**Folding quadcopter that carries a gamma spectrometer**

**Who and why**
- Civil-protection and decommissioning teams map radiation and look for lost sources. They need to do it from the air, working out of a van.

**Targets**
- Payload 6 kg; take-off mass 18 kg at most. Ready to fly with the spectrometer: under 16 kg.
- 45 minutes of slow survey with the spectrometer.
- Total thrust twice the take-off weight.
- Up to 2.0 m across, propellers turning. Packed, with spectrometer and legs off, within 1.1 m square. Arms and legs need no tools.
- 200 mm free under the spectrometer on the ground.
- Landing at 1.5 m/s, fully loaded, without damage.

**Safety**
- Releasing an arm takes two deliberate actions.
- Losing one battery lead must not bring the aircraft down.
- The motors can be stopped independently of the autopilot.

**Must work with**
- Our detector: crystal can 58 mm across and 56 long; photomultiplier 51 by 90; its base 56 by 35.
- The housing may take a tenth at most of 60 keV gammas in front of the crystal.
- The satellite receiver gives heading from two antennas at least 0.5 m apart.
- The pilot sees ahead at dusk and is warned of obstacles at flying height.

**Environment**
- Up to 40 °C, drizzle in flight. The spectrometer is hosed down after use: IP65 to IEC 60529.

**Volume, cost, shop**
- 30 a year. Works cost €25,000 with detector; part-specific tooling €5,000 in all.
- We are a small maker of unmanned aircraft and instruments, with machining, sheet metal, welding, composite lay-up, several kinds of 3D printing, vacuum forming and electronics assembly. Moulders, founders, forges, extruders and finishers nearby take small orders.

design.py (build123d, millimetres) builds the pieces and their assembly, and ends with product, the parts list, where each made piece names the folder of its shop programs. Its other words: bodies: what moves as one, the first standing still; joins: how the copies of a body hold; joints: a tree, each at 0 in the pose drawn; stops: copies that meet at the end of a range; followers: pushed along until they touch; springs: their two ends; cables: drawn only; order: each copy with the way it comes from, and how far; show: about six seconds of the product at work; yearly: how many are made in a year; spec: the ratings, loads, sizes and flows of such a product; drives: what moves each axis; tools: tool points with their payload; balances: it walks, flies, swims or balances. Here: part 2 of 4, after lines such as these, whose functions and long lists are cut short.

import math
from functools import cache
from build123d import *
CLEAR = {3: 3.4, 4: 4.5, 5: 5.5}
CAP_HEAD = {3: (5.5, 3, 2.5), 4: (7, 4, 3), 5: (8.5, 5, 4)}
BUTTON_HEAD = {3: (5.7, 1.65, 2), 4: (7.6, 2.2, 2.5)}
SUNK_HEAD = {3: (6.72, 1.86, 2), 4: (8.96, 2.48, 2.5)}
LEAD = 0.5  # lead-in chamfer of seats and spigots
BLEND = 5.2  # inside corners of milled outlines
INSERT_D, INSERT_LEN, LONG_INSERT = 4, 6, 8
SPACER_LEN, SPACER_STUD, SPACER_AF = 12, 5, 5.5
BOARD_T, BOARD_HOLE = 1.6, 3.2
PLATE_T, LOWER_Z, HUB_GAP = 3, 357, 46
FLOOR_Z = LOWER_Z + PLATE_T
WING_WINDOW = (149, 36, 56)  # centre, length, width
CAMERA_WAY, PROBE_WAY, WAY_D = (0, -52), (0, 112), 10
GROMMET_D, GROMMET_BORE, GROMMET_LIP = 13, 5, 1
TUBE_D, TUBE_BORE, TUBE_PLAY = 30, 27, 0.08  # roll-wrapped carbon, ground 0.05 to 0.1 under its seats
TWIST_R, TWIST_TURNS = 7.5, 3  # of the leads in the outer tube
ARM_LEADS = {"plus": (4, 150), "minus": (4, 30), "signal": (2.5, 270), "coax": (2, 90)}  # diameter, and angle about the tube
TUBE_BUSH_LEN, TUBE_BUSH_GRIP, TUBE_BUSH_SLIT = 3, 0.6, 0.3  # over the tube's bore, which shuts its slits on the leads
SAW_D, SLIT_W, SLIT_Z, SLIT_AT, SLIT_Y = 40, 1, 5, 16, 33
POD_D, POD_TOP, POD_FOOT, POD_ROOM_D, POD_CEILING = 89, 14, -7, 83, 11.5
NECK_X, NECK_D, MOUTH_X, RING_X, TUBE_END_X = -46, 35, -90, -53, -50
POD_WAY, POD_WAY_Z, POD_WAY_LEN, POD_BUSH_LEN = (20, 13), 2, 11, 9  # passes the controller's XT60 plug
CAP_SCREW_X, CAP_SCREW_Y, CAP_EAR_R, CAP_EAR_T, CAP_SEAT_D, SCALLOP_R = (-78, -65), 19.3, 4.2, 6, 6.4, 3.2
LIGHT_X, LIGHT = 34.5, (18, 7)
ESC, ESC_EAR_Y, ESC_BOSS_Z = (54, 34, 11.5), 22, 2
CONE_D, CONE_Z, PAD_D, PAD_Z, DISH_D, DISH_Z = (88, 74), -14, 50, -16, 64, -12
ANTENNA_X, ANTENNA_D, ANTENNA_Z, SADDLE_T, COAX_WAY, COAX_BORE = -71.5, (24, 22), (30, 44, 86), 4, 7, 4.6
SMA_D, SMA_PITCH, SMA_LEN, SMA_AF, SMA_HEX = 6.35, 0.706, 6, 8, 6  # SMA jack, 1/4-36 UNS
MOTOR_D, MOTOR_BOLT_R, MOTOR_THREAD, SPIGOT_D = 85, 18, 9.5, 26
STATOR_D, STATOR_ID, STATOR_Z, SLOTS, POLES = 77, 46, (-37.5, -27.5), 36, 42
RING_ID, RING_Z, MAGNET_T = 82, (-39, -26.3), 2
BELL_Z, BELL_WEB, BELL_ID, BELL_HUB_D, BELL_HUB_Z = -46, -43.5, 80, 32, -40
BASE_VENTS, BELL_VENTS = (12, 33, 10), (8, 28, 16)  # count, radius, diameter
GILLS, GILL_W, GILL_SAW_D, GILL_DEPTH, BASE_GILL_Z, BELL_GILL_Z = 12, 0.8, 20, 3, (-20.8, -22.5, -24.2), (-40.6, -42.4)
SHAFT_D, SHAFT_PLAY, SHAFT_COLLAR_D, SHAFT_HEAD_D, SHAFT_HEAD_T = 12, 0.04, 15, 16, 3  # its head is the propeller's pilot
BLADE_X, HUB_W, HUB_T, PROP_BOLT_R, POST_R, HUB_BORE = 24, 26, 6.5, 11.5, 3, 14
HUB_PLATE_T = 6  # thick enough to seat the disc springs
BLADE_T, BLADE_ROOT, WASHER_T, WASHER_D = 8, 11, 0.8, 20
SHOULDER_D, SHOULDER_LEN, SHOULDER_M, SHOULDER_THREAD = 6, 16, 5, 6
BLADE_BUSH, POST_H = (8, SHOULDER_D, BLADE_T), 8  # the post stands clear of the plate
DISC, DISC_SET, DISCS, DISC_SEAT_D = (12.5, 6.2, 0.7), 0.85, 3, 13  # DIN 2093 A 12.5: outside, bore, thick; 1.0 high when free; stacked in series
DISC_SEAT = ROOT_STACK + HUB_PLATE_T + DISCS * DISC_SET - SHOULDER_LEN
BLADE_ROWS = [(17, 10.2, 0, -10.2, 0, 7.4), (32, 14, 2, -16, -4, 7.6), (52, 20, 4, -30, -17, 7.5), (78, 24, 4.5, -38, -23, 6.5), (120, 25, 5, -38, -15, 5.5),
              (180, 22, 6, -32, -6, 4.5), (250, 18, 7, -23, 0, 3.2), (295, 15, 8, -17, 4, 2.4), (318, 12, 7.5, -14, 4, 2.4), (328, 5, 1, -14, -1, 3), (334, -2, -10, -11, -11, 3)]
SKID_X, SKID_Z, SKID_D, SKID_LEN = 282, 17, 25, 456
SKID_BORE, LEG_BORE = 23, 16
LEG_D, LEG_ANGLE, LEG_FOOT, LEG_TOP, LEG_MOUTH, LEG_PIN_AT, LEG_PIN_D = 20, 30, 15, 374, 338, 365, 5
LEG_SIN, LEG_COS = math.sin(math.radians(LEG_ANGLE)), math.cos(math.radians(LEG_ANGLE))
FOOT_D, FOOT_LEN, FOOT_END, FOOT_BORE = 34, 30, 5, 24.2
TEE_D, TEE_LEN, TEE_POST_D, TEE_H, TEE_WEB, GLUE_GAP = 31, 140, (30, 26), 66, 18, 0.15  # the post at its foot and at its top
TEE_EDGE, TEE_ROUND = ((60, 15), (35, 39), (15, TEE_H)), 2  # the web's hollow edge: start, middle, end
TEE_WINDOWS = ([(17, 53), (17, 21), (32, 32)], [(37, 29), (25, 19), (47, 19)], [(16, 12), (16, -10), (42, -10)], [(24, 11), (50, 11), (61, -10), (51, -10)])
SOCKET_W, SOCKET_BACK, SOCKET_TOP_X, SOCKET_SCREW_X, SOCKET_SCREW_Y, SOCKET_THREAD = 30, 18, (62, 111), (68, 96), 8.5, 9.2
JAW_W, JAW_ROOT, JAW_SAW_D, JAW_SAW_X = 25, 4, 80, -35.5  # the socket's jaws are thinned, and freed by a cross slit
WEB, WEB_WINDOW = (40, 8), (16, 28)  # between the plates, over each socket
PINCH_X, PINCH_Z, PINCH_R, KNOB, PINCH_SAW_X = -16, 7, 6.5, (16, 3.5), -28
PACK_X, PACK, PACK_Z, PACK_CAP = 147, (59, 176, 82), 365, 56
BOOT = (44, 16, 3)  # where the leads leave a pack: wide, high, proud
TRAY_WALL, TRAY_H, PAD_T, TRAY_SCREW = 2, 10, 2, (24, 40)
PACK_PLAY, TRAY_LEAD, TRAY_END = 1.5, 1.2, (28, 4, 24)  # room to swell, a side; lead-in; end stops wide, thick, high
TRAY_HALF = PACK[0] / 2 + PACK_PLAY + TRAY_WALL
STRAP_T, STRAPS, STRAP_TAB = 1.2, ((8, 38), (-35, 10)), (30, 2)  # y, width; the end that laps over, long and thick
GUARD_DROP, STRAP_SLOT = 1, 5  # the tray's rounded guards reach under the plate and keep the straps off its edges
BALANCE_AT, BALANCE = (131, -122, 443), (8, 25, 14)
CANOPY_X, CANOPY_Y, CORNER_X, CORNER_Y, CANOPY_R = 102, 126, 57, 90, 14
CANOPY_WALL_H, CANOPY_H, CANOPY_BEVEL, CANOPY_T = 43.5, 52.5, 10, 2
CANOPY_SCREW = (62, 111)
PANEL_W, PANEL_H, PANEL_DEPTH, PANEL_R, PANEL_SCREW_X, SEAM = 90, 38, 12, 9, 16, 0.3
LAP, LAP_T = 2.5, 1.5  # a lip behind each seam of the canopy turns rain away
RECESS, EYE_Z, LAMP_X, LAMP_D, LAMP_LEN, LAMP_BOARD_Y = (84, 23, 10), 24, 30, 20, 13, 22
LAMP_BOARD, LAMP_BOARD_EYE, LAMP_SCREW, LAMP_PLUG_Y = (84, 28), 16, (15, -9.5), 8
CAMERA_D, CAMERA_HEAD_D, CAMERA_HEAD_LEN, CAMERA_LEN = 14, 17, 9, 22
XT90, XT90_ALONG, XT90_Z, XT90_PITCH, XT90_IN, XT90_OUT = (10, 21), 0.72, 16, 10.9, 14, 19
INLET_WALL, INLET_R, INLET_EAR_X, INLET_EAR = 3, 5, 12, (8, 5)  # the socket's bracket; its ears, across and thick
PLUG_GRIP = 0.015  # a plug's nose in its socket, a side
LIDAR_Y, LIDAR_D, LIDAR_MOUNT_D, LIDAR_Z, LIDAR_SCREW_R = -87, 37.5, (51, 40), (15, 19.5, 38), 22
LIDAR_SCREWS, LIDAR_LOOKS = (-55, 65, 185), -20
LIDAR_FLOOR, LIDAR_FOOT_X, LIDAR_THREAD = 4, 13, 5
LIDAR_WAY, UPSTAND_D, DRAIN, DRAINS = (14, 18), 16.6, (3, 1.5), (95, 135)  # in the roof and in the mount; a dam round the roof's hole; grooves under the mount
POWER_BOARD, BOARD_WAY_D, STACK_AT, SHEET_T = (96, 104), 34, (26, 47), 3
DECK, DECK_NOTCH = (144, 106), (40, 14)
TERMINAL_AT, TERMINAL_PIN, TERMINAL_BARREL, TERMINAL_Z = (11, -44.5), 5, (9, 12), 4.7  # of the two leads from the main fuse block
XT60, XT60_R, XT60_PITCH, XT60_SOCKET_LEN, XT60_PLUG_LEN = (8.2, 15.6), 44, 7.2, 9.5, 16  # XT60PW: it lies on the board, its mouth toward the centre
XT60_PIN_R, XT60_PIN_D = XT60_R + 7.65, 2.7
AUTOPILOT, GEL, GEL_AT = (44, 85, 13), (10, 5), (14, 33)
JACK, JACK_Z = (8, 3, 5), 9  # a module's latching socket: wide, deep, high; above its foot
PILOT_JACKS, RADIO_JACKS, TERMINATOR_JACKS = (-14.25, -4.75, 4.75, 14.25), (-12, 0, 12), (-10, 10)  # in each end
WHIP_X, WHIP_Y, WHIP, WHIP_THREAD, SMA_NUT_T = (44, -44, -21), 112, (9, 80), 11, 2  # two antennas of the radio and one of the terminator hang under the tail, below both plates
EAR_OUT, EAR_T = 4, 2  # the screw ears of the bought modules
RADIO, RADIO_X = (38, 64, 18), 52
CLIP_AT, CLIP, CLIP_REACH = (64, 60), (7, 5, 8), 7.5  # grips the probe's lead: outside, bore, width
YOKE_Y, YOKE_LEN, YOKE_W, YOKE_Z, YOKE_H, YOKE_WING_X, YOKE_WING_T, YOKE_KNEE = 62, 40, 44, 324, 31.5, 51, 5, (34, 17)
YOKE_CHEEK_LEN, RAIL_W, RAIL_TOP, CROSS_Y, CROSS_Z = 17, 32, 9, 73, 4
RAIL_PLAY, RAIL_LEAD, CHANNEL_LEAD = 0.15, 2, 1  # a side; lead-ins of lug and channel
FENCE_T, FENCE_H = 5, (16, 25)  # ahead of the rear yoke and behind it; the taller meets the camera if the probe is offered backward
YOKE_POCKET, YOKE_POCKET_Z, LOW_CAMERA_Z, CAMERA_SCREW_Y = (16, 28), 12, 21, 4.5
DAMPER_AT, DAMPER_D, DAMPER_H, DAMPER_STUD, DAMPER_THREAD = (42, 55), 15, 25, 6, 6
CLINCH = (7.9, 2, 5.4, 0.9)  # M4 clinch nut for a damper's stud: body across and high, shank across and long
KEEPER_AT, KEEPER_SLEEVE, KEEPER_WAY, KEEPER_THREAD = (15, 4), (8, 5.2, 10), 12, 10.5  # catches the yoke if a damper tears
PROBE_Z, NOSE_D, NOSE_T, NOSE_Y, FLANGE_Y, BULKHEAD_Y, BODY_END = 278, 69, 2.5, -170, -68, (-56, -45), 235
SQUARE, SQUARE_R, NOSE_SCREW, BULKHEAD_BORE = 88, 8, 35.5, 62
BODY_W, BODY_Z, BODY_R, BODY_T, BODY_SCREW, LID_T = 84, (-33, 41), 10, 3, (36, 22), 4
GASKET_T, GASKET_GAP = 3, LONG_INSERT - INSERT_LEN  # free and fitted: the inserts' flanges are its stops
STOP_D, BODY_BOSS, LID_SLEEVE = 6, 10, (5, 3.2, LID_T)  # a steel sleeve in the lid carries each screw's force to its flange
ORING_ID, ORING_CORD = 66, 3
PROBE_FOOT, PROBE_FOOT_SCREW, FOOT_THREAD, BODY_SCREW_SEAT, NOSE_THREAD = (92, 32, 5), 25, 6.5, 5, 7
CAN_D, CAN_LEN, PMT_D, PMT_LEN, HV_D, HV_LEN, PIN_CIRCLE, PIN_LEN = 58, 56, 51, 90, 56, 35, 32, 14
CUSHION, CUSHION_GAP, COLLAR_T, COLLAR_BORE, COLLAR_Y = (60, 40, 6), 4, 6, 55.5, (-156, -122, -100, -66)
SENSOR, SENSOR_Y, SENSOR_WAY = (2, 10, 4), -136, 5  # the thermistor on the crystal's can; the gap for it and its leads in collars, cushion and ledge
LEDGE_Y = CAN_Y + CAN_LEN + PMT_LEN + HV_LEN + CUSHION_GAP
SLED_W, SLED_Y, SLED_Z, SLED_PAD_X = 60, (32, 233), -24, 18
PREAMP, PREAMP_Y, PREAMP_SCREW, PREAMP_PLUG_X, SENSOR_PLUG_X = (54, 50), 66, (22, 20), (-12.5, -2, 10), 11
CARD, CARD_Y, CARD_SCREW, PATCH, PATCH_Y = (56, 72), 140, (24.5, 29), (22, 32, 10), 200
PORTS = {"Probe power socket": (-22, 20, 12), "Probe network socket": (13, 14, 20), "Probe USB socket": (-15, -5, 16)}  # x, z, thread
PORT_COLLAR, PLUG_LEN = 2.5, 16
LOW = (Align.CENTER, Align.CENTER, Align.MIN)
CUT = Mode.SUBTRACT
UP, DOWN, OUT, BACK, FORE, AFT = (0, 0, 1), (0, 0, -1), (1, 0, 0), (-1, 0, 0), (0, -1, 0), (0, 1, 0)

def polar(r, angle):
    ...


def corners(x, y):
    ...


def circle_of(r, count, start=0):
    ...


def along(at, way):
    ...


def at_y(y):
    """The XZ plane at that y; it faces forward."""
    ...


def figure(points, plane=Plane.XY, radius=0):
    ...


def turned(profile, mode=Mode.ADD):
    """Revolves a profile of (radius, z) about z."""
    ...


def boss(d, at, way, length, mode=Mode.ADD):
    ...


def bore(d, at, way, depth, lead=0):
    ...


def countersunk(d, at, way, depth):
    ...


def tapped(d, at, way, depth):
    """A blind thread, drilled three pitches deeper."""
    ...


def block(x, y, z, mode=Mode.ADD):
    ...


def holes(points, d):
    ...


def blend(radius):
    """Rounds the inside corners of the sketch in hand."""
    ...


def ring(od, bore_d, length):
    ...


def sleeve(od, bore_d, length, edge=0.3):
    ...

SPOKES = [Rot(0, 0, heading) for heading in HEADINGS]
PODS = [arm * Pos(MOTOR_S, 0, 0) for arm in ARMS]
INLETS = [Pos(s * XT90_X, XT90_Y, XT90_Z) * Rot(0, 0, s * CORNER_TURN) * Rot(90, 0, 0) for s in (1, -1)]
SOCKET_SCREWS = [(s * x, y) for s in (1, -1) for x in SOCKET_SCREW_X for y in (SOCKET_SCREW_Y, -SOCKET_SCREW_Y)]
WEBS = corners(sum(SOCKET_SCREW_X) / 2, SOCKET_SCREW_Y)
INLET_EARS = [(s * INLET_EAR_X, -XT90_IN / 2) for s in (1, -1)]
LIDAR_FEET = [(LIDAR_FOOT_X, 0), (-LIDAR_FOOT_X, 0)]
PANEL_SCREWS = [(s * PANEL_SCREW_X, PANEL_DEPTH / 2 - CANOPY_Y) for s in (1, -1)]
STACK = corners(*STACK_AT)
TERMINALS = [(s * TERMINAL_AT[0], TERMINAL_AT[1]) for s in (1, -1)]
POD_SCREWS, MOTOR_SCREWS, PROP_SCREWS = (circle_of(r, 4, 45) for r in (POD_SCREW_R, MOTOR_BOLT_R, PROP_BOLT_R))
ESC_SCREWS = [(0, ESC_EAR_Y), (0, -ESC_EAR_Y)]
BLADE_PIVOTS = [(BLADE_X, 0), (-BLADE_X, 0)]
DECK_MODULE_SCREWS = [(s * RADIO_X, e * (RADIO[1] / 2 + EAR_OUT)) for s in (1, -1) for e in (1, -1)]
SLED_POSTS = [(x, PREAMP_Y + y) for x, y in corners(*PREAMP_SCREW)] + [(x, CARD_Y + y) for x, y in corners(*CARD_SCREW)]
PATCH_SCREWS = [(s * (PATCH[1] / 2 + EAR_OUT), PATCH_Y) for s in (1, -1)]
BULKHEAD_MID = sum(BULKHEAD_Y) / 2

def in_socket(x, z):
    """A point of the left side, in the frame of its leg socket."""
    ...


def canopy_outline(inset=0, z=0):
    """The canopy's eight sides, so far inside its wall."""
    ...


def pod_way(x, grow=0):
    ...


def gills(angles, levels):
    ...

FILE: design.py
def make_motor_bell():
    """With the shaft, which is kept in the base both ways."""
    r, collar, head, end = SHAFT_D / 2, SHAFT_COLLAR_D / 2, SHAFT_HEAD_D / 2 - 0.02, BELL_Z - SHAFT_HEAD_T
    under, over = STATOR_Z[0] - SHAFT_PLAY, PAD_Z + SHAFT_PLAY
    with BuildPart() as part:
        turned([(0, end), (head - LEAD, end), (head, end + LEAD), (head, BELL_Z), (MOTOR_D / 2 - LEAD, BELL_Z), (MOTOR_D / 2, BELL_Z + LEAD), (MOTOR_D / 2, RING_Z[0]), (RING_ID / 2, RING_Z[0]), (RING_ID / 2, STATOR_Z[0]),
                (BELL_ID / 2, STATOR_Z[0]), (BELL_ID / 2, BELL_WEB), (BELL_HUB_D / 2, BELL_WEB), (BELL_HUB_D / 2, BELL_HUB_Z), (collar, BELL_HUB_Z), (collar, under), (r, under), (r, over), (collar, over), (collar, over + 3), (0, over + 3)])
        for x, y in circle_of(BELL_VENTS[1], BELL_VENTS[0]):
            bore(BELL_VENTS[2], (x, y, BELL_Z), UP, BELL_WEB - BELL_Z)
        for x, y in PROP_SCREWS:
            bore(3, (x, y, BELL_Z), UP, BELL_HUB_Z - BELL_Z)
        gills([360 * k / GILLS for k in range(GILLS)], BELL_GILL_Z)
    return part.part


def make_stator():
    with BuildPart() as part:
        with BuildSketch(Plane.XY.offset(STATOR_Z[0])):
            Circle(STATOR_D / 2)
            with PolarLocations(STATOR_D / 2 - 5, SLOTS):
                Rectangle(12, 1.2, mode=CUT)
            Circle(STATOR_ID / 2, mode=CUT)
        extrude(amount=STATOR_Z[1] - STATOR_Z[0])
        with Locations((0, 0, sum(STATOR_Z) / 2)), PolarLocations(STATOR_D / 2 - 6, SLOTS, 180 / SLOTS):
            Box(8.6, 3.4, STATOR_Z[1] - STATOR_Z[0] + 5)
    return part.part


def make_rotor_ring():
    with BuildPart() as part:
        with Locations((0, 0, RING_Z[0])):
            add(ring(MOTOR_D, RING_ID, RING_Z[1] - RING_Z[0]))
        with BuildSketch(Plane.XY.offset(STATOR_Z[0])):
            with PolarLocations(RING_ID / 2 - MAGNET_T, POLES):
                Rectangle(MAGNET_T + 0.4, 4.6, align=(Align.MIN, Align.CENTER))
        extrude(amount=STATOR_Z[1] - STATOR_Z[0])
    return part.part


def make_speed_controller():
    with BuildPart() as part:
        with BuildSketch():
            RectangleRounded(*ESC[:2], 3)
        extrude(amount=ESC[2])
        with BuildSketch():
            SlotCenterToCenter(2 * ESC_EAR_Y, 8, rotation=90)
            holes(ESC_SCREWS, CLEAR[3])
        extrude(amount=ESC_BOSS_Z)
    return part.part


def make_navigation_light():
    with BuildPart() as part:
        with BuildSketch():
            SlotOverall(LIGHT[0] - 0.2, LIGHT[1] - 0.2, rotation=90)
        extrude(amount=POD_TOP - POD_CEILING + 0.8)
        fillet(part.edges().group_by(Axis.Z)[-1], 0.7)
        with BuildSketch():
            SlotOverall(LIGHT[0] + 2, LIGHT[1] + 2, rotation=90)
        extrude(amount=-2)
    return part.part


def make_antenna():
    with BuildPart() as part:
        boss(ANTENNA_D[0], (0, 0, ANTENNA_Z[0]), UP, ANTENNA_Z[1] - ANTENNA_Z[0])
        boss(ANTENNA_D[1], (0, 0, ANTENNA_Z[1]), UP, ANTENNA_Z[2] - ANTENNA_Z[1])
        fillet(part.edges().group_by(Axis.Z)[-1], 1.5)
        bore(SMA_D, (0, 0, ANTENNA_Z[0]), UP, SMA_LEN + 1)
    return part.part


def sma_jack(length):
    with BuildPart() as part:
        with BuildSketch():
            RegularPolygon(SMA_AF / 2, 6, major_radius=False)
        extrude(amount=-SMA_HEX)
        boss(SMA_D, (0, 0, 0), UP, length)
    return part.part


def make_whip():
    with BuildPart() as part:
        boss(WHIP[0], (0, 0, 0), UP, WHIP[1])
        fillet(part.edges().group_by(Axis.Z)[-1], 3)
        bore(SMA_D, (0, 0, 0), UP, SMA_LEN + 1)
    return part.part


# ---------------------------------------------------------------- propeller
def hub_plan(screw_d):
    with BuildSketch() as sketch:
        SlotCenterToCenter(2 * BLADE_X, HUB_W)
        holes(PROP_SCREWS, screw_d)
    return sketch.sketch


def make_propeller_hub():
    """Its post seats the four screws and stops the blades at a right angle."""
    with BuildPart() as part:
        extrude(hub_plan(CLEAR[3]), HUB_T, DOWN)
        with BuildSketch(Plane.XY.offset(-HUB_T)):
            RectangleRounded(2 * (BLADE_X - BLADE_ROOT), HUB_W, POST_R)
            holes(PROP_SCREWS, CLEAR[3])
        extrude(amount=-POST_H)
        bore(SHAFT_HEAD_D, (0, 0, 0), DOWN, SHAFT_HEAD_T + 0.3, LEAD)
        bore(HUB_BORE, (0, 0, 0), DOWN, HUB_T + POST_H)
        for x, y in BLADE_PIVOTS:
            bore(SHOULDER_M, (x, y, 0), DOWN, HUB_T)
    return part.part


def make_propeller_plate():
    """Ties the two shoulder screws together against the blades' pull; the heads of the hub's screws pass through it."""
    with BuildPart() as part:
        extrude(hub_plan(CAP_SEAT_D), HUB_PLATE_T, UP)
        bore(HUB_BORE - 2, (0, 0, 0), UP, HUB_PLATE_T)
        for x, y in BLADE_PIVOTS:
            bore(DISC_SEAT_D, (x, y, 0), UP, DISC_SEAT)
            bore(SHOULDER_D, (x, y, DISC_SEAT), UP, HUB_PLATE_T, 0.3)
    return part.part


def make_disc_spring():
    """As fitted: its rim on z = 0, and its bore raised."""
    outside, bore_d, thick = DISC
    with BuildPart() as part:
        turned([(outside / 2, 0), (outside / 2, thick), (bore_d / 2, DISC_SET), (bore_d / 2, DISC_SET - thick)])
    return part.part


def make_friction_washer():
    return ring(WASHER_D, SHOULDER_D + 0.3, WASHER_T)


def aerofoil(x, lead_y, lead_z, trail_y, trail_z, thick):
    """A blade's section; toward the root it becomes an ellipse."""
    nose, chord = Vector(x, lead_y, lead_z), Vector(0, trail_y - lead_y, trail_z - lead_z)
    normal, foil = Vector(0, chord.Z, -chord.Y).normalized(), min((x - BLADE_ROWS[0][0]) / 50, 1)
    points = []
    for k in range(1, 20):
        turn = math.pi + k * math.pi / 10
        u = (1 - math.cos(turn)) / 2
        points.append(nose + chord * u + normal * (thick / 2 * math.sin(turn) * (1 + 0.55 * foil * math.cos(turn)) + 0.14 * foil * chord.length * u * (1 - u)))
    return Wire([Edge.make_spline(points, parameters=list(range(19))), Edge.make_line(points[-1], points[0])])


def blade_rows():
    """The rows with two more between each pair, on curves that don't overshoot."""
    rates = [[(v - u) / (b[0] - a[0]) for u, v in zip(a, b)] for a, b in zip(BLADE_ROWS, BLADE_ROWS[1:])]
    slopes = [rates[0], *([2 * p * q / (p + q) if p * q > 0 else 0 for p, q in zip(a, b)] for a, b in zip(rates, rates[1:])), rates[-1]]
    rows = []
    for a, b, p, q in zip(BLADE_ROWS, BLADE_ROWS[1:], slopes, slopes[1:]):
        for t in (0, 1 / 3, 2 / 3):
            rows.append([(1 + 2 * t) * (1 - t) ** 2 * u + t * t * (3 - 2 * t) * v + (b[0] - a[0]) * t * (1 - t) * ((1 - t) * du - t * dv) for u, v, du, dv in zip(a, b, p, q)])
    return rows + BLADE_ROWS[-1:]


@cache
def make_blade_ccw():
    nose, end = BLADE_ROOT - 0.5, BLADE_ROWS[0][0] + 1
    with BuildPart() as part:
        with BuildSketch():
            Circle(nose)
            Polygon((0, -nose), (4, -BLADE_ROOT), (end, -BLADE_ROOT), (end, BLADE_ROOT), (4, BLADE_ROOT), (0, nose), align=None)
            holes([(0, 0)], BLADE_BUSH[0] + 0.05)
        extrude(amount=BLADE_T / 2, both=True)
        add(Solid.make_loft([aerofoil(*row) for row in blade_rows()]))
    return part.part


def make_blade_cw():
    with BuildPart() as part:
        add(make_blade_ccw().mirror(Plane.XZ))
    return part.part


def make_shoulder_screw():
    with BuildPart() as part:
        boss(10, (0, 0, 0), UP, 3)
        chamfer(part.edges().group_by(Axis.Z)[-1], 0.4)
        boss(SHOULDER_D - 0.04, (0, 0, 0), DOWN, SHOULDER_LEN)
        boss(SHOULDER_M, (0, 0, -SHOULDER_LEN), DOWN, SHOULDER_THREAD)
        key_socket(3, 3, 2.2)
    return part.part


# ---------------------------------------------------------------- undercarriage
def jaw_relief(y):
    with BuildSketch(at_y(y)) as sketch:
        with Locations((JAW_ROOT, SLIT_AT)):
            RectangleRounded(2 * SOCKET_W, SOCKET_W, BLEND, align=Align.MAX)
    return sketch.sketch


def make_leg_socket():
    half = SOCKET_W / 2
    inner, outer = (in_socket(x, LOWER_Z) for x in SOCKET_TOP_X)
    with BuildPart() as part:
        with BuildSketch(Plane.XZ):
            Polygon((PINCH_X, 0), (SOCKET_BACK, 0), (SOCKET_BACK, outer[1] - 16), outer, inner, in_socket(SOCKET_TOP_X[0], LOWER_Z - 13), (PINCH_X, 24), align=None)
            with Locations((PINCH_X, PINCH_Z)):
                Circle(PINCH_R)
            blend(BLEND)
        extrude(amount=half, both=True)
        for side in (1, -1):
            extrude(jaw_relief(side * JAW_W / 2), half, (0, side, 0), mode=CUT)
        bore(LEG_D, (0, 0, 0), UP, LEG_TOP - LEG_MOUTH, LEAD)
        bore(JAW_SAW_D, (JAW_SAW_X, 0, SLIT_AT), DOWN, SLIT_W)
        bore(SAW_D, (PINCH_SAW_X, -SLIT_W / 2, SLIT_AT), AFT, SLIT_W)
        block((PINCH_SAW_X, PINCH_SAW_X + SAW_D / 2), (-SLIT_W / 2, SLIT_W / 2), (0, SLIT_AT), CUT)
        bore(CLEAR[4], (PINCH_X, 0, PINCH_Z), FORE, half)
        bore(4, (PINCH_X, 0, PINCH_Z), AFT, half)
        bore(LEG_PIN_D + 0.1, (0, -half, LEG_PIN_AT - LEG_MOUTH), AFT, SOCKET_W, 0.3)
        for x, y in SOCKET_SCREWS[:4]:
            u, w = in_socket(x, LOWER_Z)
            tapped(4, (u, y, w), (-LEG_SIN, 0, -LEG_COS), SOCKET_THREAD)
    return part.part


def make_leg_web():
    """Ties the plates together over a socket, so that both take the leg's moment."""
    with BuildPart() as part:
        with BuildSketch(Plane.XZ):
            Rectangle(WEB[0], HUB_GAP)
            RectangleRounded(*WEB_WINDOW, BLEND, mode=CUT)
        extrude(amount=WEB[1] / 2, both=True)
        for x in SOCKET_SCREW_X:
            bore(CLEAR[4], (x - WEBS[0][0], 0, HUB_GAP / 2), DOWN, HUB_GAP)
    return part.part


def make_leg():
    with BuildPart() as part:
        add(sleeve(LEG_D - TUBE_PLAY, LEG_BORE, LEG_TOP - LEG_FOOT))
        bore(LEG_PIN_D + 0.1, (0, -LEG_D / 2, LEG_PIN_AT - LEG_FOOT), AFT, LEG_D)
    return part.part


def make_skid():
    return ring(SKID_D, SKID_BORE, SKID_LEN)


def tee_outline():
    """From the side: the web's edges sweep down from the leg, and run on aslant through the sleeve."""
    with BuildSketch(Plane.YZ) as sketch:
        with BuildLine():
            Polyline((0, -TEE_D / 2 - 1), (TEE_LEN / 2, -TEE_D / 2 - 1), TEE_EDGE[0])
            ThreePointArc(*TEE_EDGE)
            Line(TEE_EDGE[2], (0, TEE_H))
            mirror(about=Plane.YZ)
        make_face()
    return sketch.sketch


def make_tee():
    with BuildPart() as part:
        block((-TEE_WEB / 2, TEE_WEB / 2), (-TEE_LEN / 2, TEE_LEN / 2), (0, TEE_H))
        boss(TEE_D, (0, -TEE_LEN / 2, 0), AFT, TEE_LEN)
        Cone(TEE_POST_D[0] / 2, TEE_POST_D[1] / 2, TEE_H, align=LOW)
        fillet(part.edges().filter_by(lambda e: abs(e.center().X) > TEE_WEB / 2 - 0.1 and 1 < e.center().Z < TEE_H - 1 and abs(e.center().Y) < TEE_LEN / 2 - 1), TEE_ROUND)
        extrude(tee_outline(), TEE_D, both=True, mode=Mode.INTERSECT)
        for window in TEE_WINDOWS:
            for side in (1, -1):
                extrude(figure([(side * y, z) for y, z in window], Plane.YZ, TEE_ROUND), TEE_D, both=True, mode=CUT)
        bore(SKID_D + 2 * GLUE_GAP, (0, -TEE_LEN / 2, 0), AFT, TEE_LEN)
        bore(LEG_D + 2 * GLUE_GAP, (0, 0, TEE_H), DOWN, TEE_H - LEG_FOOT, LEAD)
        bore(LEG_D - 5, (0, 0, 0), UP, TEE_H)
    return part.part


def make_skid_cap():
    r = FOOT_D / 2
    with BuildPart() as part:
        turned([(0, 0), (r - 4, 0), (r, FOOT_END), (r, FOOT_LEN - 1), (r - 1, FOOT_LEN), (FOOT_BORE / 2, FOOT_LEN), (FOOT_BORE / 2, FOOT_END), (0, FOOT_END)])
    return part.part


def make_thumb_screw():
    with BuildPart() as part:
        with BuildSketch():
            Circle(KNOB[0] / 2)
            holes(circle_of(KNOB[0] / 2 + 0.4, 20), 1.4)
        extrude(amount=KNOB[1])
        boss(4, (0, 0, 0), DOWN, 25)
    return part.part


def make_lock_pin():
    with BuildPart() as part:
        boss(LEG_PIN_D - 0.04, (0, 0, 0), DOWN, SOCKET_W + 5)
        chamfer(part.edges().group_by(Axis.Z)[0], LEAD)
        turned([(0, 0), (4.5, 0), (4.5, 2), (3.5, 4), (3.5, 7), (5.5, 9), (5.5, 11), (2, 11), (2, 13), (0, 13)])
    return part.part


# ---------------------------------------------------------------- batteries
def make_battery():
    x, y, z = PACK[0] / 2, PACK[1] / 2, PACK[2]
    with BuildPart() as part:
        block((-x, x), (-y, y), (0, z))
        fillet(part.edges().filter_by(Axis.Y).group_by(Axis.Z)[-1], 4)
        fillet(part.faces().sort_by(Axis.Y)[0].edges(), 2.5)
        with BuildSketch(at_y(y)):
            with Locations((0, (z + 2 + TRAY_H - 4) / 2)):
                RectangleRounded(PACK[0] + 3, z + 2 - TRAY_H + 4, 1.5)
        extrude(amount=PACK_CAP)
        with BuildSketch(at_y(-y)):
            with Locations((0, z - 2 - BOOT[1] / 2)):
                SlotOverall(*BOOT[:2])
        extrude(amount=BOOT[2])
    return part.part


def make_battery_tray():
    floor, pocket = PACK_Z - PAD_T - FLOOR_Z, [size + 2 * PACK_PLAY for size in PACK[:2]]
    end, drop = pocket[1] / 2, -PLATE_T - GUARD_DROP
    stop = [(end, 0), (end + TRAY_END[1], 0), (end + TRAY_END[1], TRAY_END[2]), (end + TRAY_END[1] - 1, TRAY_END[2]), (end, TRAY_END[2] - 5)]
    with BuildPart() as part:
        with BuildSketch():
            RectangleRounded(2 * TRAY_HALF, pocket[1] + 2 * TRAY_WALL, TRAY_WALL)
        extrude(amount=TRAY_H)
        with BuildSketch(Plane.XY.offset(floor)):
            Rectangle(*pocket)
        extrude(amount=TRAY_H, mode=CUT)
        chamfer(part.faces().sort_by(Axis.Z)[-1].inner_wires()[0].edges(), TRAY_LEAD)
        for side in (1, -1):
            extrude(figure([(side * y, z) for y, z in stop], Plane.YZ), TRAY_END[0] / 2, both=True)
            for y, width in STRAPS:
                with BuildSketch(at_y(y)):
                    with Locations((side * (TRAY_HALF - TRAY_WALL / 2), 0)):
                        SlotOverall(-2 * drop, TRAY_WALL, rotation=90)
                extrude(amount=width / 2 + 0.5, both=True)
        with BuildSketch():
            RectangleRounded(*WING_WINDOW[1:], 6)
            with Locations((0, 66), (0, -66)):
                RectangleRounded(40, 28, 6)
        extrude(amount=floor, mode=CUT)
        for x, y in corners(*TRAY_SCREW):
            countersunk(3, (x, y, floor), DOWN, floor)
    return part.part


def make_battery_pad():
    with BuildPart() as part:
        with BuildSketch():
            RectangleRounded(PACK[0] - 1, PACK[1] - 2, 3)
        extrude(amount=PAD_T)
    return part.part


def strap(width):
    """Round the battery, its tray and the wing of the lower plate; its end laps over on top."""
    top = PACK_Z + PACK[2]

    def loop(t):
        half = [(TRAY_HALF + t, LOWER_Z - GUARD_DROP - t), (TRAY_HALF + t, FLOOR_Z + TRAY_H + 3), (PACK[0] / 2 + t, top - 8), (PACK[0] / 2 + t, top + t)]
        with BuildSketch(Plane.XZ) as sketch:
            Polygon(*half, *[(-x, z) for x, z in reversed(half)], align=None)
            fillet(sketch.vertices().group_by(Axis.Y)[-1], 4 + t)
            fillet(sketch.vertices().group_by(Axis.Y)[0], TRAY_WALL / 2 + t)
        return sketch.sketch
    with BuildPart() as part:
        extrude(loop(STRAP_T), width / 2, both=True)
        extrude(loop(0), width, both=True, mode=CUT)
        block((-STRAP_TAB[0] / 2, STRAP_TAB[0] / 2), (-width / 2, width / 2), (top + STRAP_T, top + STRAP_T + STRAP_TAB[1]))
    return part.part


def keyed(size, play=0):
    """The section of an XT plug: the two corners at its minus pole are cut off for its key."""
    x, y = size[0] / 2 + play, size[1] / 2 + play
    return figure([(x, -y), (x, y - x / 2), (x / 2, y), (-x / 2, y), (-x, y - x / 2), (-x, -y)])


def xt_socket(size, length):
    with BuildPart() as part:
        extrude(keyed(size), length, DOWN)
        extrude(keyed(size, -1), length / 2, DOWN, mode=CUT)
    return part.part


def xt_plug(size, length, nose):
    with BuildPart() as part:
        extrude(keyed(size), length, UP)
        extrude(keyed(size, PLUG_GRIP - 1), nose, DOWN)
        for z in (0.4, 0.55, 0.7):
            for side in (1, -1):
                bore(1, (side * size[0] / 2, -size[1] / 3, z * length), AFT, size[1] / 2)
    return part.part


def make_lead_terminal():
    """Crimped on a lead from the main fuse block, which leaves along -y, and soldered into the power board."""
    with BuildPart() as part:
        boss(TERMINAL_PIN - 0.1, (0, 0, 0), DOWN, BOARD_T + 1)
        boss(TERMINAL_BARREL[0] + 1, (0, 0, 0), UP, TERMINAL_Z + TERMINAL_BARREL[0] / 2 + 0.3)
        boss(TERMINAL_BARREL[0], (0, 0, TERMINAL_Z), FORE, TERMINAL_BARREL[1])
    return part.part


def make_balance_plug():
    with BuildPart() as part:
        Box(*BALANCE)
        with Locations(*[(BALANCE[0] / 2, side * (BALANCE[1] / 2 - 4), -1.5) for side in (1, -1)]):
            Box(1.6, 1.2, BALANCE[2] - 3)
    return part.part


# ---------------------------------------------------------------- canopy
def canopy_body(inset):
    drop = inset * math.tan(math.pi / 8)
    with BuildPart() as part:
        extrude(canopy_outline(inset), CANOPY_WALL_H - drop, UP)
        loft([canopy_outline(inset, CANOPY_WALL_H - drop), canopy_outline(CANOPY_BEVEL + drop, CANOPY_H - inset)], ruled=True)
    return part.part


def panel_outline(play=0):
    with BuildSketch(at_y(-CANOPY_Y)) as sketch:
        Rectangle(PANEL_W + 2 * play, PANEL_H + play, align=(Align.CENTER, Align.MIN))
        fillet(sketch.vertices().group_by(Axis.Y)[-1], PANEL_R + play)
    return sketch.sketch


def inlet_outline(play=0):
    with BuildSketch() as sketch:
        with Locations((0, -XT90_Z)):
            Rectangle(XT90[0] + 2 * (INLET_WALL + play), XT90_Z + XT90[1] / 2 + INLET_WALL + play, align=(Align.CENTER, Align.MIN))
        fillet(sketch.vertices().group_by(Axis.Y)[-1], INLET_R + play)
    return sketch.sketch


def make_canopy():
    with BuildPart() as part:
        add(canopy_body(0))
        add(canopy_body(CANOPY_T), mode=CUT)
        extrude(panel_outline(SEAM), 2 * CANOPY_T, AFT, mode=CUT)
        for x, y in corners(*CANOPY_SCREW):
            boss(9, (x, y, 0), UP, 12)
            with Locations(Pos(x, y, 0) * Rot(0, 0, math.degrees(math.atan2(y, x)))):
                Box(8.5, 4, 12, align=(Align.MIN, Align.CENTER, Align.MIN))
            bore(INSERT_D, (x, y, 0), UP, INSERT_LEN + 2)
        for x, y in [polar(LIDAR_SCREW_R, angle) for angle in LIDAR_SCREWS]:
            boss(8, (x, y + LIDAR_Y, CANOPY_H - 1), DOWN, INSERT_LEN + 1)
            bore(INSERT_D, (x, y + LIDAR_Y, CANOPY_H), DOWN, INSERT_LEN + 2)
        boss(UPSTAND_D, (0, LIDAR_Y, CANOPY_H), UP, LIDAR_FLOOR - SEAM)
        bore(LIDAR_WAY[0], (0, LIDAR_Y, CANOPY_H - CANOPY_T), UP, CANOPY_T + LIDAR_FLOOR)
        for inlet in INLETS:
            extrude(inlet * inlet_outline(SEAM), 2 * CANOPY_T, way(inlet, DOWN), mode=CUT)
    return part.part


def make_inlet_bracket():
    """Holds a battery socket on the upper plate, in a notch of the canopy."""
    with BuildPart() as part:
        extrude(inlet_outline(), XT90_IN, DOWN)
        extrude(Pos(0, 0, -CANOPY_T - SEAM) * inlet_outline(LAP), LAP_T, DOWN)
        with BuildSketch(at_y(-XT90_Z)):
            with Locations((0, -XT90_IN / 2)):
                SlotCenterToCenter(2 * INLET_EAR_X, INLET_EAR[0])
            holes(INLET_EARS, CLEAR[3])
        extrude(amount=-INLET_EAR[1])
        extrude(keyed(XT90, GLUE_GAP), XT90_IN, DOWN, mode=CUT)
    return part.part


def make_nose_panel():
    front = -CANOPY_Y
    with BuildPart() as part:
        extrude(panel_outline(), PANEL_DEPTH, AFT)
        extrude(Pos(0, CANOPY_T + SEAM, 0) * panel_outline(LAP), LAP_T, AFT)
        with BuildSketch(at_y(front)):
            with Locations((0, EYE_Z)):
                RectangleRounded(*RECESS[:2], 8)
        extrude(amount=-RECESS[2], mode=CUT)
        for side in (1, -1):
            boss(LAMP_D + 3, (side * LAMP_X, front + PANEL_DEPTH, EYE_Z), AFT, 5)
            bore(LAMP_D + 0.2, (side * LAMP_X, front, EYE_Z), AFT, LAMP_BOARD_Y)
            boss(7, (side * LAMP_SCREW[0], front + PANEL_DEPTH, EYE_Z + LAMP_SCREW[1]), AFT, LAMP_BOARD_Y - PANEL_DEPTH)
            bore(INSERT_D, (side * LAMP_SCREW[0], front + LAMP_BOARD_Y, EYE_Z + LAMP_SCREW[1]), FORE, INSERT_LEN + 2)
        boss(CAMERA_D + 4, (0, front + PANEL_DEPTH, EYE_Z), AFT, 6)
        bore(CAMERA_D + 0.2, (0, front, EYE_Z), AFT, LAMP_BOARD_Y)
        for x, y in PANEL_SCREWS:
            bore(INSERT_D, (x, y, 0), UP, INSERT_LEN + 2)
    return part.part


def make_lamp_lens():
    with BuildPart() as part:
        turned([(0, 0), (LAMP_D / 2, 0), (LAMP_D / 2, LAMP_LEN - 0.5), (LAMP_D / 2 - 0.5, LAMP_LEN), (0, LAMP_LEN)])
        bore(6, (0, 0, 0), UP, 3)
    return part.part


def make_lamp_board():
    with BuildPart() as part:
        with BuildSketch():
            RectangleRounded(*LAMP_BOARD, 3)
            holes([(0, 0)], LAMP_BOARD_EYE)
            holes([(side * LAMP_SCREW[0], LAMP_SCREW[1]) for side in (1, -1)], BOARD_HOLE)
        extrude(amount=BOARD_T)
    return part.part

def make_camera():
    r = CAMERA_HEAD_D / 2
    with BuildPart() as part:
        turned([(0, -CAMERA_LEN), (CAMERA_D / 2, -CAMERA_LEN), (CAMERA_D / 2, 0), (r, 0), (r, CAMERA_HEAD_LEN - 1), (r - 1, CAMERA_HEAD_LEN), (r - 2.5, CAMERA_HEAD_LEN),
                (r - 3.5, CAMERA_HEAD_LEN - 1.5), (2, CAMERA_HEAD_LEN - 0.7), (0, CAMERA_HEAD_LEN - 0.6)])
    return part.part


def make_lidar_mount():
    foot, top, hole = (d / 2 for d in (*LIDAR_MOUNT_D, LIDAR_WAY[1]))
    with BuildPart() as part:
        turned([(hole, 0), (foot, 0), (foot, 2), (foot - 2, 3.5), (top, LIDAR_Z[0] - 2), (top, LIDAR_Z[0]), (17.1 + LEAD, LIDAR_Z[0]), (17.1, LIDAR_Z[0] - LEAD), (17.1, LIDAR_FLOOR), (hole, LIDAR_FLOOR)])
        for angle in DRAINS:
            with Locations(Rot(0, 0, angle)):
                Box(2 * foot, *DRAIN, align=(Align.MIN, Align.CENTER, Align.MIN), mode=CUT)
        for x, y in [polar(LIDAR_SCREW_R, angle) for angle in LIDAR_SCREWS]:
            bore(CLEAR[3], (x, y, 0), UP, 3)
            bore(6.2, (x, y, 3), UP, LIDAR_Z[0])
        for x, y in LIDAR_FEET:
            countersunk(3, (x, y, 0), UP, LIDAR_FLOOR)
    return part.part


def make_lidar_base():
    with BuildPart() as part:
        turned([(0, LIDAR_FLOOR), (17, LIDAR_FLOOR), (17, LIDAR_Z[0] + 0.3), (18.3, LIDAR_Z[0] + 0.3), (18.3, LIDAR_Z[1] - 0.5), (4, LIDAR_Z[1] - 0.5), (4, LIDAR_Z[1] + 8), (0, LIDAR_Z[1] + 8)])
        for x, y in LIDAR_FEET:
            bore(3, (x, y, LIDAR_FLOOR), UP, LIDAR_THREAD + 1)
    return part.part


def make_lidar_head():
    with BuildPart() as part:
        boss(LIDAR_D, (0, 0, LIDAR_Z[1]), UP, LIDAR_Z[2] - LIDAR_Z[1])
        fillet(part.edges().group_by(Axis.Z)[-1], 2.5)
        bore(8.1, (0, 0, LIDAR_Z[1]), UP, 8.05)
        with BuildSketch(Plane.YZ.offset(LIDAR_D / 2 - 4)):
            with Locations((0, sum(LIDAR_Z[1:]) / 2 - 0.5)):
                SlotOverall(12, 9, rotation=90)
        extrude(amount=4, mode=CUT)
    return part.part


# ---------------------------------------------------------------- avionics
def plate(size, points, d, thick):
    with BuildPart() as part:
        with BuildSketch():
            RectangleRounded(*size, 3)
            holes(points, d)
        extrude(amount=thick)
    return part.part


def make_power_board():
    with BuildPart() as part:
        add(plate(POWER_BOARD, STACK, BOARD_HOLE, BOARD_T))
        bore(BOARD_WAY_D, (0, 0, 0), UP, BOARD_T)  # the arms' leads come up through it, and are plugged in outward, flat on the board
        for spoke in SPOKES:
            for side in (1, -1):
                bore(XT60_PIN_D, spot(spoke, (XT60_PIN_R, side * XT60_PITCH / 2, 0)), UP, BOARD_T)
        for x, y in TERMINALS:
            bore(TERMINAL_PIN, (x, y, 0), UP, BOARD_T)
    return part.part


def make_deck():
    with BuildPart() as part:
        with BuildSketch():
            RectangleRounded(*DECK, 6)
            RectangleRounded(44, 52, 5, mode=CUT)
            with Locations((0, -DECK[1] / 2)):  # clear of the battery terminals
                RectangleRounded(DECK_NOTCH[0], 2 * DECK_NOTCH[1], 5, mode=CUT)
            with Locations((RADIO_X, 0), (-RADIO_X, 0)):
                RectangleRounded(30, 54, 5, mode=CUT)
            holes(STACK, CLEAR[3])
            holes(DECK_MODULE_SCREWS, 3)
        extrude(amount=SHEET_T)
    return part.part


def jacks(size, places):
    """Sockets in both ends of a case."""
    with Locations(*[(x, end * size[1] / 2, JACK_Z) for x in places for end in (1, -1)]):
        Box(JACK[0], 2 * JACK[1], JACK[2], mode=CUT)


def module(size, fins=0, sockets=()):
    """A cased unit with a screw ear at each end."""
    reach = size[1] / 2 + EAR_OUT
    with BuildPart() as part:
        with BuildSketch():
            RectangleRounded(*size[:2], 2)
        extrude(amount=size[2])
        with BuildSketch():
            SlotCenterToCenter(2 * reach, 8, rotation=90)
            holes([(0, reach), (0, -reach)], CLEAR[3])
        extrude(amount=EAR_T)
        if fins:
            with Locations((0, 0, size[2])), GridLocations(4, 0, fins, 1):
                Box(2, size[1], 6, mode=CUT)
        if sockets:
            jacks(size, sockets)
    return part.part


def make_autopilot():
    with BuildPart() as part:
        Box(*AUTOPILOT, align=LOW)
        chamfer(part.edges().filter_by(Axis.Z), 3)
        jacks(AUTOPILOT, PILOT_JACKS)
    return part.part


# ---------------------------------------------------------------- payload mount
def make_payload_yoke():
    front, half = -YOKE_LEN / 2, YOKE_W / 2
    side = [(YOKE_WING_X, 0), (YOKE_WING_X, YOKE_WING_T), (YOKE_KNEE[0], YOKE_WING_T), (half, YOKE_KNEE[1]), (half, YOKE_H)]
    channel = [(RAIL_W / 2 + RAIL_PLAY + x, z) for x, z in ((CHANNEL_LEAD, 0), (0, CHANNEL_LEAD), (0, RAIL_TOP))]
    with BuildPart() as part:
        with BuildSketch(at_y(-front)):
            Polygon(*side, *[(-x, z) for x, z in reversed(side)], align=None)
            blend(BLEND)
        extrude(amount=YOKE_LEN - YOKE_CHEEK_LEN)
        block((-half, half), (front, front + YOKE_CHEEK_LEN), (0, YOKE_H))
        extrude(figure(channel + [(-x, z) for x, z in reversed(channel)], Plane.XZ), YOKE_LEN / 2, both=True, mode=CUT)
        with BuildSketch(Plane.XY.offset(YOKE_POCKET_Z)):
            with Locations((0, 3)):
                RectangleRounded(*YOKE_POCKET, BLEND)
        extrude(amount=YOKE_H, mode=CUT)
        bore(CAMERA_D + 0.1, (0, front, LOW_CAMERA_Z), AFT, YOKE_LEN / 2, LEAD)
        bore(3, (half, front + CAMERA_SCREW_Y, LOW_CAMERA_Z), BACK, half)
        bore(CLEAR[4], (half, YOKE_Y - CROSS_Y, CROSS_Z), BACK, half)
        bore(4, (-half, YOKE_Y - CROSS_Y, CROSS_Z), OUT, half)
        for s in (1, -1):
            countersunk(4, (s * DAMPER_AT[0], YOKE_Y - DAMPER_AT[1], 0), UP, YOKE_WING_T)
        tapped(5, (*KEEPER_AT, YOKE_H), DOWN, KEEPER_THREAD)
    return part.part


def make_damper():
    """Its stud goes up into the lower plate, and its screw comes from below: it is changed without opening the hub."""
    r = DAMPER_D / 2
    with BuildPart() as part:
        turned([(0, -DAMPER_STUD), (2, -DAMPER_STUD), (2, 0), (r, 0), (r, 2), (4.5, 4), (4.5, 6), (r, 9), (r, DAMPER_H - 9), (4.5, DAMPER_H - 6), (4.5, DAMPER_H - 4), (r, DAMPER_H - 2), (r, DAMPER_H), (0, DAMPER_H)])
        bore(4, (0, 0, DAMPER_H), DOWN, DAMPER_THREAD)
    return part.part


# ---------------------------------------------------------------- probe
def rail_lug(end):
    """The block that a yoke's channel takes; end is -1 in front and 1 behind."""
    foot, top = NOSE_D / 2 - 6 if end < 0 else BODY_Z[1] - 1, YOKE_Z + RAIL_TOP - PROBE_Z
    start, length = (-YOKE_Y - YOKE_LEN / 2, YOKE_Y + YOKE_LEN / 2 + BULKHEAD_Y[0]) if end < 0 else (YOKE_Y - YOKE_LEN / 2 - RAIL_PLAY, YOKE_LEN + 2 * RAIL_PLAY)
    side = [(RAIL_W / 2, foot), (RAIL_W / 2, top - RAIL_LEAD), (RAIL_W / 2 - RAIL_LEAD, top)]
    extrude(figure(side + [(-x, z) for x, z in reversed(side)], at_y(start)), length, AFT)
    bore(CLEAR[4], (RAIL_W / 2, end * CROSS_Y, YOKE_Z + CROSS_Z - PROBE_Z), BACK, RAIL_W)


def fences():
    """Guide the rear yoke in between them, and so bring both bolt holes into line."""
    foot = BODY_Z[1] - 1
    for side, height in zip((-1, 1), FENCE_H):
        top = YOKE_Z + height - PROBE_Z
        profile = [(0, foot), (FENCE_T, foot), (FENCE_T, top), (FENCE_T - 1, top), (0, top - FENCE_T + 1)]
        extrude(figure([(YOKE_Y + side * (YOKE_LEN / 2 + RAIL_PLAY + y), z) for y, z in profile], Plane.YZ), RAIL_W / 2, both=True)


def make_probe_nose():
    face = -YOKE_Y - YOKE_LEN / 2
    with BuildPart() as part:
        boss(NOSE_D, (0, NOSE_Y, 0), AFT, FLANGE_Y - NOSE_Y)
        fillet(part.edges().group_by(Axis.Y)[0], 4)
        with BuildSketch(at_y(FLANGE_Y)):
            RectangleRounded(SQUARE, SQUARE, SQUARE_R)
        extrude(amount=FLANGE_Y - BULKHEAD_Y[0])
        fillet(part.edges().filter_by_position(Axis.Y, FLANGE_Y, FLANGE_Y).filter_by(lambda e: e.length > 100), 9)
        rail_lug(-1)
        extrude(figure([(face, NOSE_D / 2 - 6), (face, SQUARE / 2), (face - 14, NOSE_D / 2 - 2), (face - 14, NOSE_D / 2 - 6)], Plane.YZ), RAIL_W / 2 - 1, both=True)
        bore(NOSE_D - 2 * NOSE_T, (0, BULKHEAD_Y[0], 0), FORE, BULKHEAD_Y[0] - NOSE_Y - NOSE_T)
        with Locations(along((0, BULKHEAD_Y[0], 0), FORE)):
            add(ring(ORING_ID + 2.8 * ORING_CORD, ORING_ID, 0.8 * ORING_CORD), mode=CUT)
        for x, z in corners(NOSE_SCREW, NOSE_SCREW):
            bore(CLEAR[3], (x, FLANGE_Y, z), AFT, BULKHEAD_Y[0] - FLANGE_Y)
            bore(6.5, (x, FLANGE_Y, z), AFT, 6)
    return part.part


def make_probe_bulkhead():
    front, thick = BULKHEAD_Y[0], BULKHEAD_Y[1] - BULKHEAD_Y[0]
    with BuildPart() as part:
        with BuildSketch(at_y(front)):
            RectangleRounded(SQUARE, SQUARE, SQUARE_R)
            holes(corners(*BODY_SCREW), CLEAR[3])
        extrude(amount=-thick)
        bore(BULKHEAD_BORE, (0, front, 0), AFT, thick, LEAD)
        for x, z in corners(*BODY_SCREW):
            bore(6, (x, front, z), AFT, BODY_SCREW_SEAT)
        for x, z in corners(NOSE_SCREW, NOSE_SCREW):  # blind, so that no water passes the seals
            tapped(3, (x, front, z), AFT, NOSE_THREAD)
        for s in (1, -1):
            tapped(3, (s * PROBE_FOOT_SCREW, BULKHEAD_MID, -SQUARE / 2), UP, FOOT_THREAD)
    return part.part


def make_probe_foot():
    return plate(PROBE_FOOT[:2], [(s * PROBE_FOOT_SCREW, 0) for s in (1, -1)], CLEAR[3], PROBE_FOOT[2])


def body_section(inset=0):
    with BuildSketch() as sketch:
        with Locations((0, sum(BODY_Z) / 2)):
            RectangleRounded(BODY_W - 2 * inset, BODY_Z[1] - BODY_Z[0] - 2 * inset, BODY_R - inset)
    return sketch.sketch


def body_rim():
    """The body's end face, with the bosses of its four screws."""
    with BuildSketch() as sketch:
        add(body_section())
        add(body_section(BODY_T), mode=CUT)
        with Locations(*corners(BODY_W / 2, BODY_SCREW[1])):
            RectangleRounded(BODY_W - 2 * BODY_SCREW[0] + BODY_BOSS, BODY_BOSS, 3)
        add(body_section(), mode=Mode.INTERSECT)
    return sketch.sketch


def make_probe_body():
    front = BULKHEAD_Y[1] + GASKET_GAP
    with BuildPart() as part:
        extrude(at_y(front) * body_section(), BODY_END - front, AFT)
        rail_lug(1)
        fences()
        extrude(at_y(front) * body_section(BODY_T), BODY_END - front, AFT, mode=CUT)
        extrude(at_y(LEDGE_Y) * body_section(1), BODY_T, AFT)  # the detector's ledge
        bore(CUSHION[1] + 4, (0, LEDGE_Y, 0), AFT, BODY_T)
        block((0, NOSE_D / 2 - NOSE_T), (LEDGE_Y, LEDGE_Y + BODY_T), (-SENSOR_WAY / 2, SENSOR_WAY / 2), CUT)
        for s in (1, -1):  # the sled's rails
            block((s * (SLED_W / 2 - 2), s * (SLED_W / 2 + 2.5)), (SLED_Y[0] - 2, BODY_END - 1), (BODY_Z[0] + 2, SLED_Z + SHEET_T + 2))
        for y, inward in ((front, AFT), (BODY_END, FORE)):
            extrude(at_y(y) * body_rim(), 12, inward)
            for x, z in corners(*BODY_SCREW):
                bore(INSERT_D, (x, y, z), inward, INSERT_LEN + 2)
        block((-SLED_W / 2 - 0.3, SLED_W / 2 + 0.3), (SLED_Y[0], BODY_END), (SLED_Z, SLED_Z + SHEET_T + 0.4), CUT)
    return part.part


def make_probe_gasket():
    with BuildPart() as part:
        with BuildSketch():
            add(body_rim())
            holes(corners(*BODY_SCREW), STOP_D)
        extrude(amount=GASKET_T)
    return part.part


def make_probe_lid():
    with BuildPart() as part:
        with BuildSketch(at_y(BODY_END + GASKET_GAP)):
            add(body_section())
            holes(corners(*BODY_SCREW), LID_SLEEVE[0] + 0.2)
            for x, z, d in PORTS.values():
                holes([(x, z)], d + 0.3)
        extrude(amount=-LID_T)
        chamfer(part.faces().sort_by(Axis.Y)[-1].outer_wire().edges(), 1)
    return part.part


def make_probe_sled():
    with BuildPart() as part:
        with BuildSketch():
            with Locations((0, sum(SLED_Y) / 2)):
                RectangleRounded(SLED_W, SLED_Y[1] - SLED_Y[0], 2)
            with Locations((0, PREAMP_Y), (0, CARD_Y)):
                RectangleRounded(32, 44, 5, mode=CUT)
            holes(SLED_POSTS + PATCH_SCREWS, 3)
        extrude(amount=SHEET_T)
    return part.part


def make_preamplifier_board():
    return plate(PREAMP, corners(*PREAMP_SCREW), BOARD_HOLE, BOARD_T)


def foam_ring(od, bore_d, thick):
    """Open on one side, for the thermistor and its leads."""
    with BuildPart() as part:
        add(ring(od, bore_d, thick))
        block((0, od), (-SENSOR_WAY / 2, SENSOR_WAY / 2), (0, thick), CUT)
    return part.part


def make_foam_cushion():
    return foam_ring(*CUSHION)


def make_foam_collar():
    return foam_ring(NOSE_D - 2 * NOSE_T, COLLAR_BORE, COLLAR_T)


def make_crystal_sensor():
    """A thermistor in a thin pad that follows the can, about the probe's axis."""
    with BuildPart() as part:
        block((0, CAN_D / 2 + SENSOR[0]), (-SENSOR[1] / 2, SENSOR[1] / 2), (-SENSOR[2] / 2, SENSOR[2] / 2))
        bore(CAN_D + 0.05, (0, -SENSOR[1] / 2, 0), AFT, SENSOR[1])
    return part.part


def can(d, length, edge=LEAD):
    with BuildPart() as part:
        Cylinder(d / 2, length, align=LOW)
        chamfer(part.edges().filter_by(GeomType.CIRCLE), edge)
    return part.part


def make_photomultiplier():
    """Its ring of pins is drawn as one plug."""
    with BuildPart() as part:
        add(can(PMT_D, PMT_LEN))
        boss(PIN_CIRCLE + 2 * PLUG_GRIP, (0, 0, PMT_LEN), UP, PIN_LEN)
    return part.part


def make_tube_base():
    with BuildPart() as part:
        add(can(HV_D, HV_LEN))
        bore(PIN_CIRCLE, (0, 0, 0), UP, PIN_LEN + 1, LEAD)
    return part.part


def card():
    """A bought circuit card with its chips and header."""
    with BuildPart() as part:
        add(plate(CARD, corners(*CARD_SCREW), BOARD_HOLE, BOARD_T))
        block((-9, 9), (-9, 9), (BOARD_T, 4))
        block((-14, 14), (CARD[1] / 2 - 10, CARD[1] / 2), (BOARD_T, 9))
        block((-10, 10), (-CARD[1] / 2, 8 - CARD[1] / 2), (BOARD_T, 8))
    return part.part


def port(d):
    with BuildPart() as part:
        boss(d + 5, (0, 0, 0), UP, PORT_COLLAR)
        boss(d, (0, 0, -12), UP, 22)
        bore(d - 4, (0, 0, 10), DOWN, 7)
    return part.part


# ---------------------------------------------------------------- standard parts
def key_socket(across, top, depth):
    with BuildSketch(Plane.XY.offset(top)) as sketch:
        RegularPolygon(across / 2, 6, major_radius=False)
    extrude(sketch.sketch, depth, DOWN, mode=CUT)


@cache
def cap_screw(d, length):
    across, high, key = CAP_HEAD[d]
    with BuildPart() as part:
        turned([(0, -length), (0.38 * d, -length), (d / 2, 0.12 * d - length), (d / 2, 0), (across / 2, 0), (across / 2, 0.9 * high), (across / 2 - 0.1 * high, high), (0, high)])
        key_socket(key, high, 0.55 * high)
    return part.part


@cache
def button_screw(d, length):
    across, high, key = BUTTON_HEAD[d]
    with BuildPart() as part:
        turned([(0, -length), (0.38 * d, -length), (d / 2, 0.12 * d - length), (d / 2, 0), (across / 2, 0), (across / 2, 0.15 * high), (0.42 * across, 0.6 * high), (0.62 * key, high), (0, high)])
        key_socket(key, high, 0.6 * high)
    return part.part


def sunk_screw(d, length):
    across, high, key = SUNK_HEAD[d]
    with BuildPart() as part:
        turned([(0, -length), (0.4 * d, -length), (d / 2, 0.1 * d - length), (d / 2, -high), (across / 2, 0), (0, 0)])
        key_socket(key, 0, 0.4 * d)
    return part.part


def set_screw(d, length):
    with BuildPart() as part:
        turned([(0, -length), (0.38 * d, -length), (d / 2, 0.12 * d - length), (d / 2, 0), (0, 0)])
        key_socket(d / 2, 0, 2)
    return part.part


def nut(d, across, high, collar=0):
    with BuildPart() as part:
        with BuildSketch():
            RegularPolygon(across / 2, 6, major_radius=False)
        extrude(amount=high)
        if collar:
            boss(across - 0.3, (0, 0, high), UP, collar)
        bore(d, (0, 0, 0), UP, high + collar)
    return part.part


def make_spacer():
    with BuildPart() as part:
        with BuildSketch():
            RegularPolygon(SPACER_AF / 2, 6, major_radius=False)
        extrude(amount=SPACER_LEN)
        boss(3, (0, 0, 0), DOWN, SPACER_STUD)
        bore(3, (0, 0, SPACER_LEN), DOWN, 7.5)
    return part.part


def heat_insert(length):  # its knurl is 0.4 larger than the hole and melts into the boss; it isn't drawn
    with BuildPart() as part:
        boss(INSERT_D, (0, 0, 0), DOWN, length)
        bore(3, (0, 0, 0), DOWN, length)
    return part.part


def make_flanged_insert():
    with BuildPart() as part:
        add(heat_insert(LONG_INSERT))
        with Locations((0, 0, -GASKET_GAP)):
            add(ring(STOP_D, 3, GASKET_GAP))
    return part.part


def make_clinch_nut():
    with BuildPart() as part:
        boss(CLINCH[0], (0, 0, 0), UP, CLINCH[1])
        boss(CLINCH[2], (0, 0, 0), DOWN, CLINCH[3])
        bore(4, (0, 0, -CLINCH[3]), UP, CLINCH[1] + CLINCH[3])
    return part.part


def o_ring(bore_d, cord):
    with BuildPart() as part:
        Torus((bore_d + cord) / 2, cord / 2)
    return part.part


def make_grommet():
    with BuildPart() as part:
        with Locations((0, 0, -GROMMET_LIP)):
            add(sleeve(GROMMET_D, GROMMET_BORE, PLATE_T + 2 * GROMMET_LIP))
        add(ring(GROMMET_D + 1, WAY_D, PLATE_T), mode=CUT)
    return part.part


def make_tube_bush():
    """Slit from each hole to the rim: it is put round the threaded leads and pushed in dry. Folding pulls its lip against the tube, and spares the plugs."""
    r = (TUBE_BORE + TUBE_BUSH_GRIP) / 2
    with BuildPart() as part:
        turned([(0, -GROMMET_LIP), (TUBE_D / 2, -GROMMET_LIP), (TUBE_D / 2, 0), (r, 0), (r, TUBE_BUSH_LEN - LEAD), (r - LEAD, TUBE_BUSH_LEN), (0, TUBE_BUSH_LEN)])
        for d, angle in ARM_LEADS.values():
            with Locations(Rot(0, 0, angle + 90) * Pos(TWIST_R, 0, -GROMMET_LIP)):
                Cylinder(d / 2, TUBE_BUSH_LEN + GROMMET_LIP, align=LOW, mode=CUT)
                Box(TUBE_D / 2, TUBE_BUSH_SLIT, TUBE_BUSH_LEN + GROMMET_LIP, align=(Align.MIN, Align.CENTER, Align.MIN), mode=CUT)
    return part.part


def make_cable_bush():
    with BuildPart() as part:
        extrude(pod_way(TUBE_END_X), POD_BUSH_LEN, OUT)
        extrude(pod_way(TUBE_END_X, GROMMET_LIP), GROMMET_LIP, BACK)
        extrude(pod_way(TUBE_END_X - GROMMET_LIP, -1), POD_BUSH_LEN + GROMMET_LIP, OUT, mode=CUT)
    return part.part


def make_cable_clip():
    outside, bore_d, width = CLIP
    with BuildPart() as part:
        boss(outside, (0, -width / 2, outside / 2), AFT, width)
        block((-CLIP_REACH - width / 2, 0), (-width / 2, width / 2), (0, EAR_T))
        bore(bore_d, (0, -width / 2, outside / 2), AFT, width)
        bore(CLEAR[3], (-CLIP_REACH, 0, 0), UP, EAR_T)
    return part.part


def make_probe_plug():
    """An angled M12 plug; its lead leaves along y."""
    with BuildPart() as part:
        boss(15, (0, 0, 0), UP, PLUG_LEN + 7)
        boss(10, (0, 0, PLUG_LEN), AFT, PLUG_LEN)
        bore(12, (0, 0, 0), UP, 8)
    return part.part


def e_clip(groove, outside, thick):
    with BuildPart() as part:
        add(ring(outside, groove, thick))
        extrude(figure([(0, 0), (0.275 * groove, -0.42 * groove), (outside, -0.9 * groove), (outside, 0.9 * groove), (0.275 * groove, 0.42 * groove)]), thick, UP, mode=CUT)
    return part.part


def spot(place, point=(0, 0, 0)):
    return [round(v, 3) for v in (place * Pos(*point)).position]


def way(place, direction):
    return [round(b - a, 5) for a, b in zip(place.position, (place * Pos(*direction)).position)]


def on(places, points, z=0, turn=Location()):
    """A location at each of the points, on each of the places."""
    return [place * Pos(x, y, z) * turn for place in places for x, y in points]


def copies(shape, places):
    return [place * shape for place in places]


HERE, CENTRE = [Location()], [(0, 0)]
LENGTHWISE, FORWARD, REARWARD = Rot(0, 90, 0), Rot(90, 0, 0), Rot(-90, 0, 0)
FRONT_PODS, REAR_PODS = PODS[0::2], PODS[1::2]
PACKS = [(PACK_X, 0), (-PACK_X, 0)]
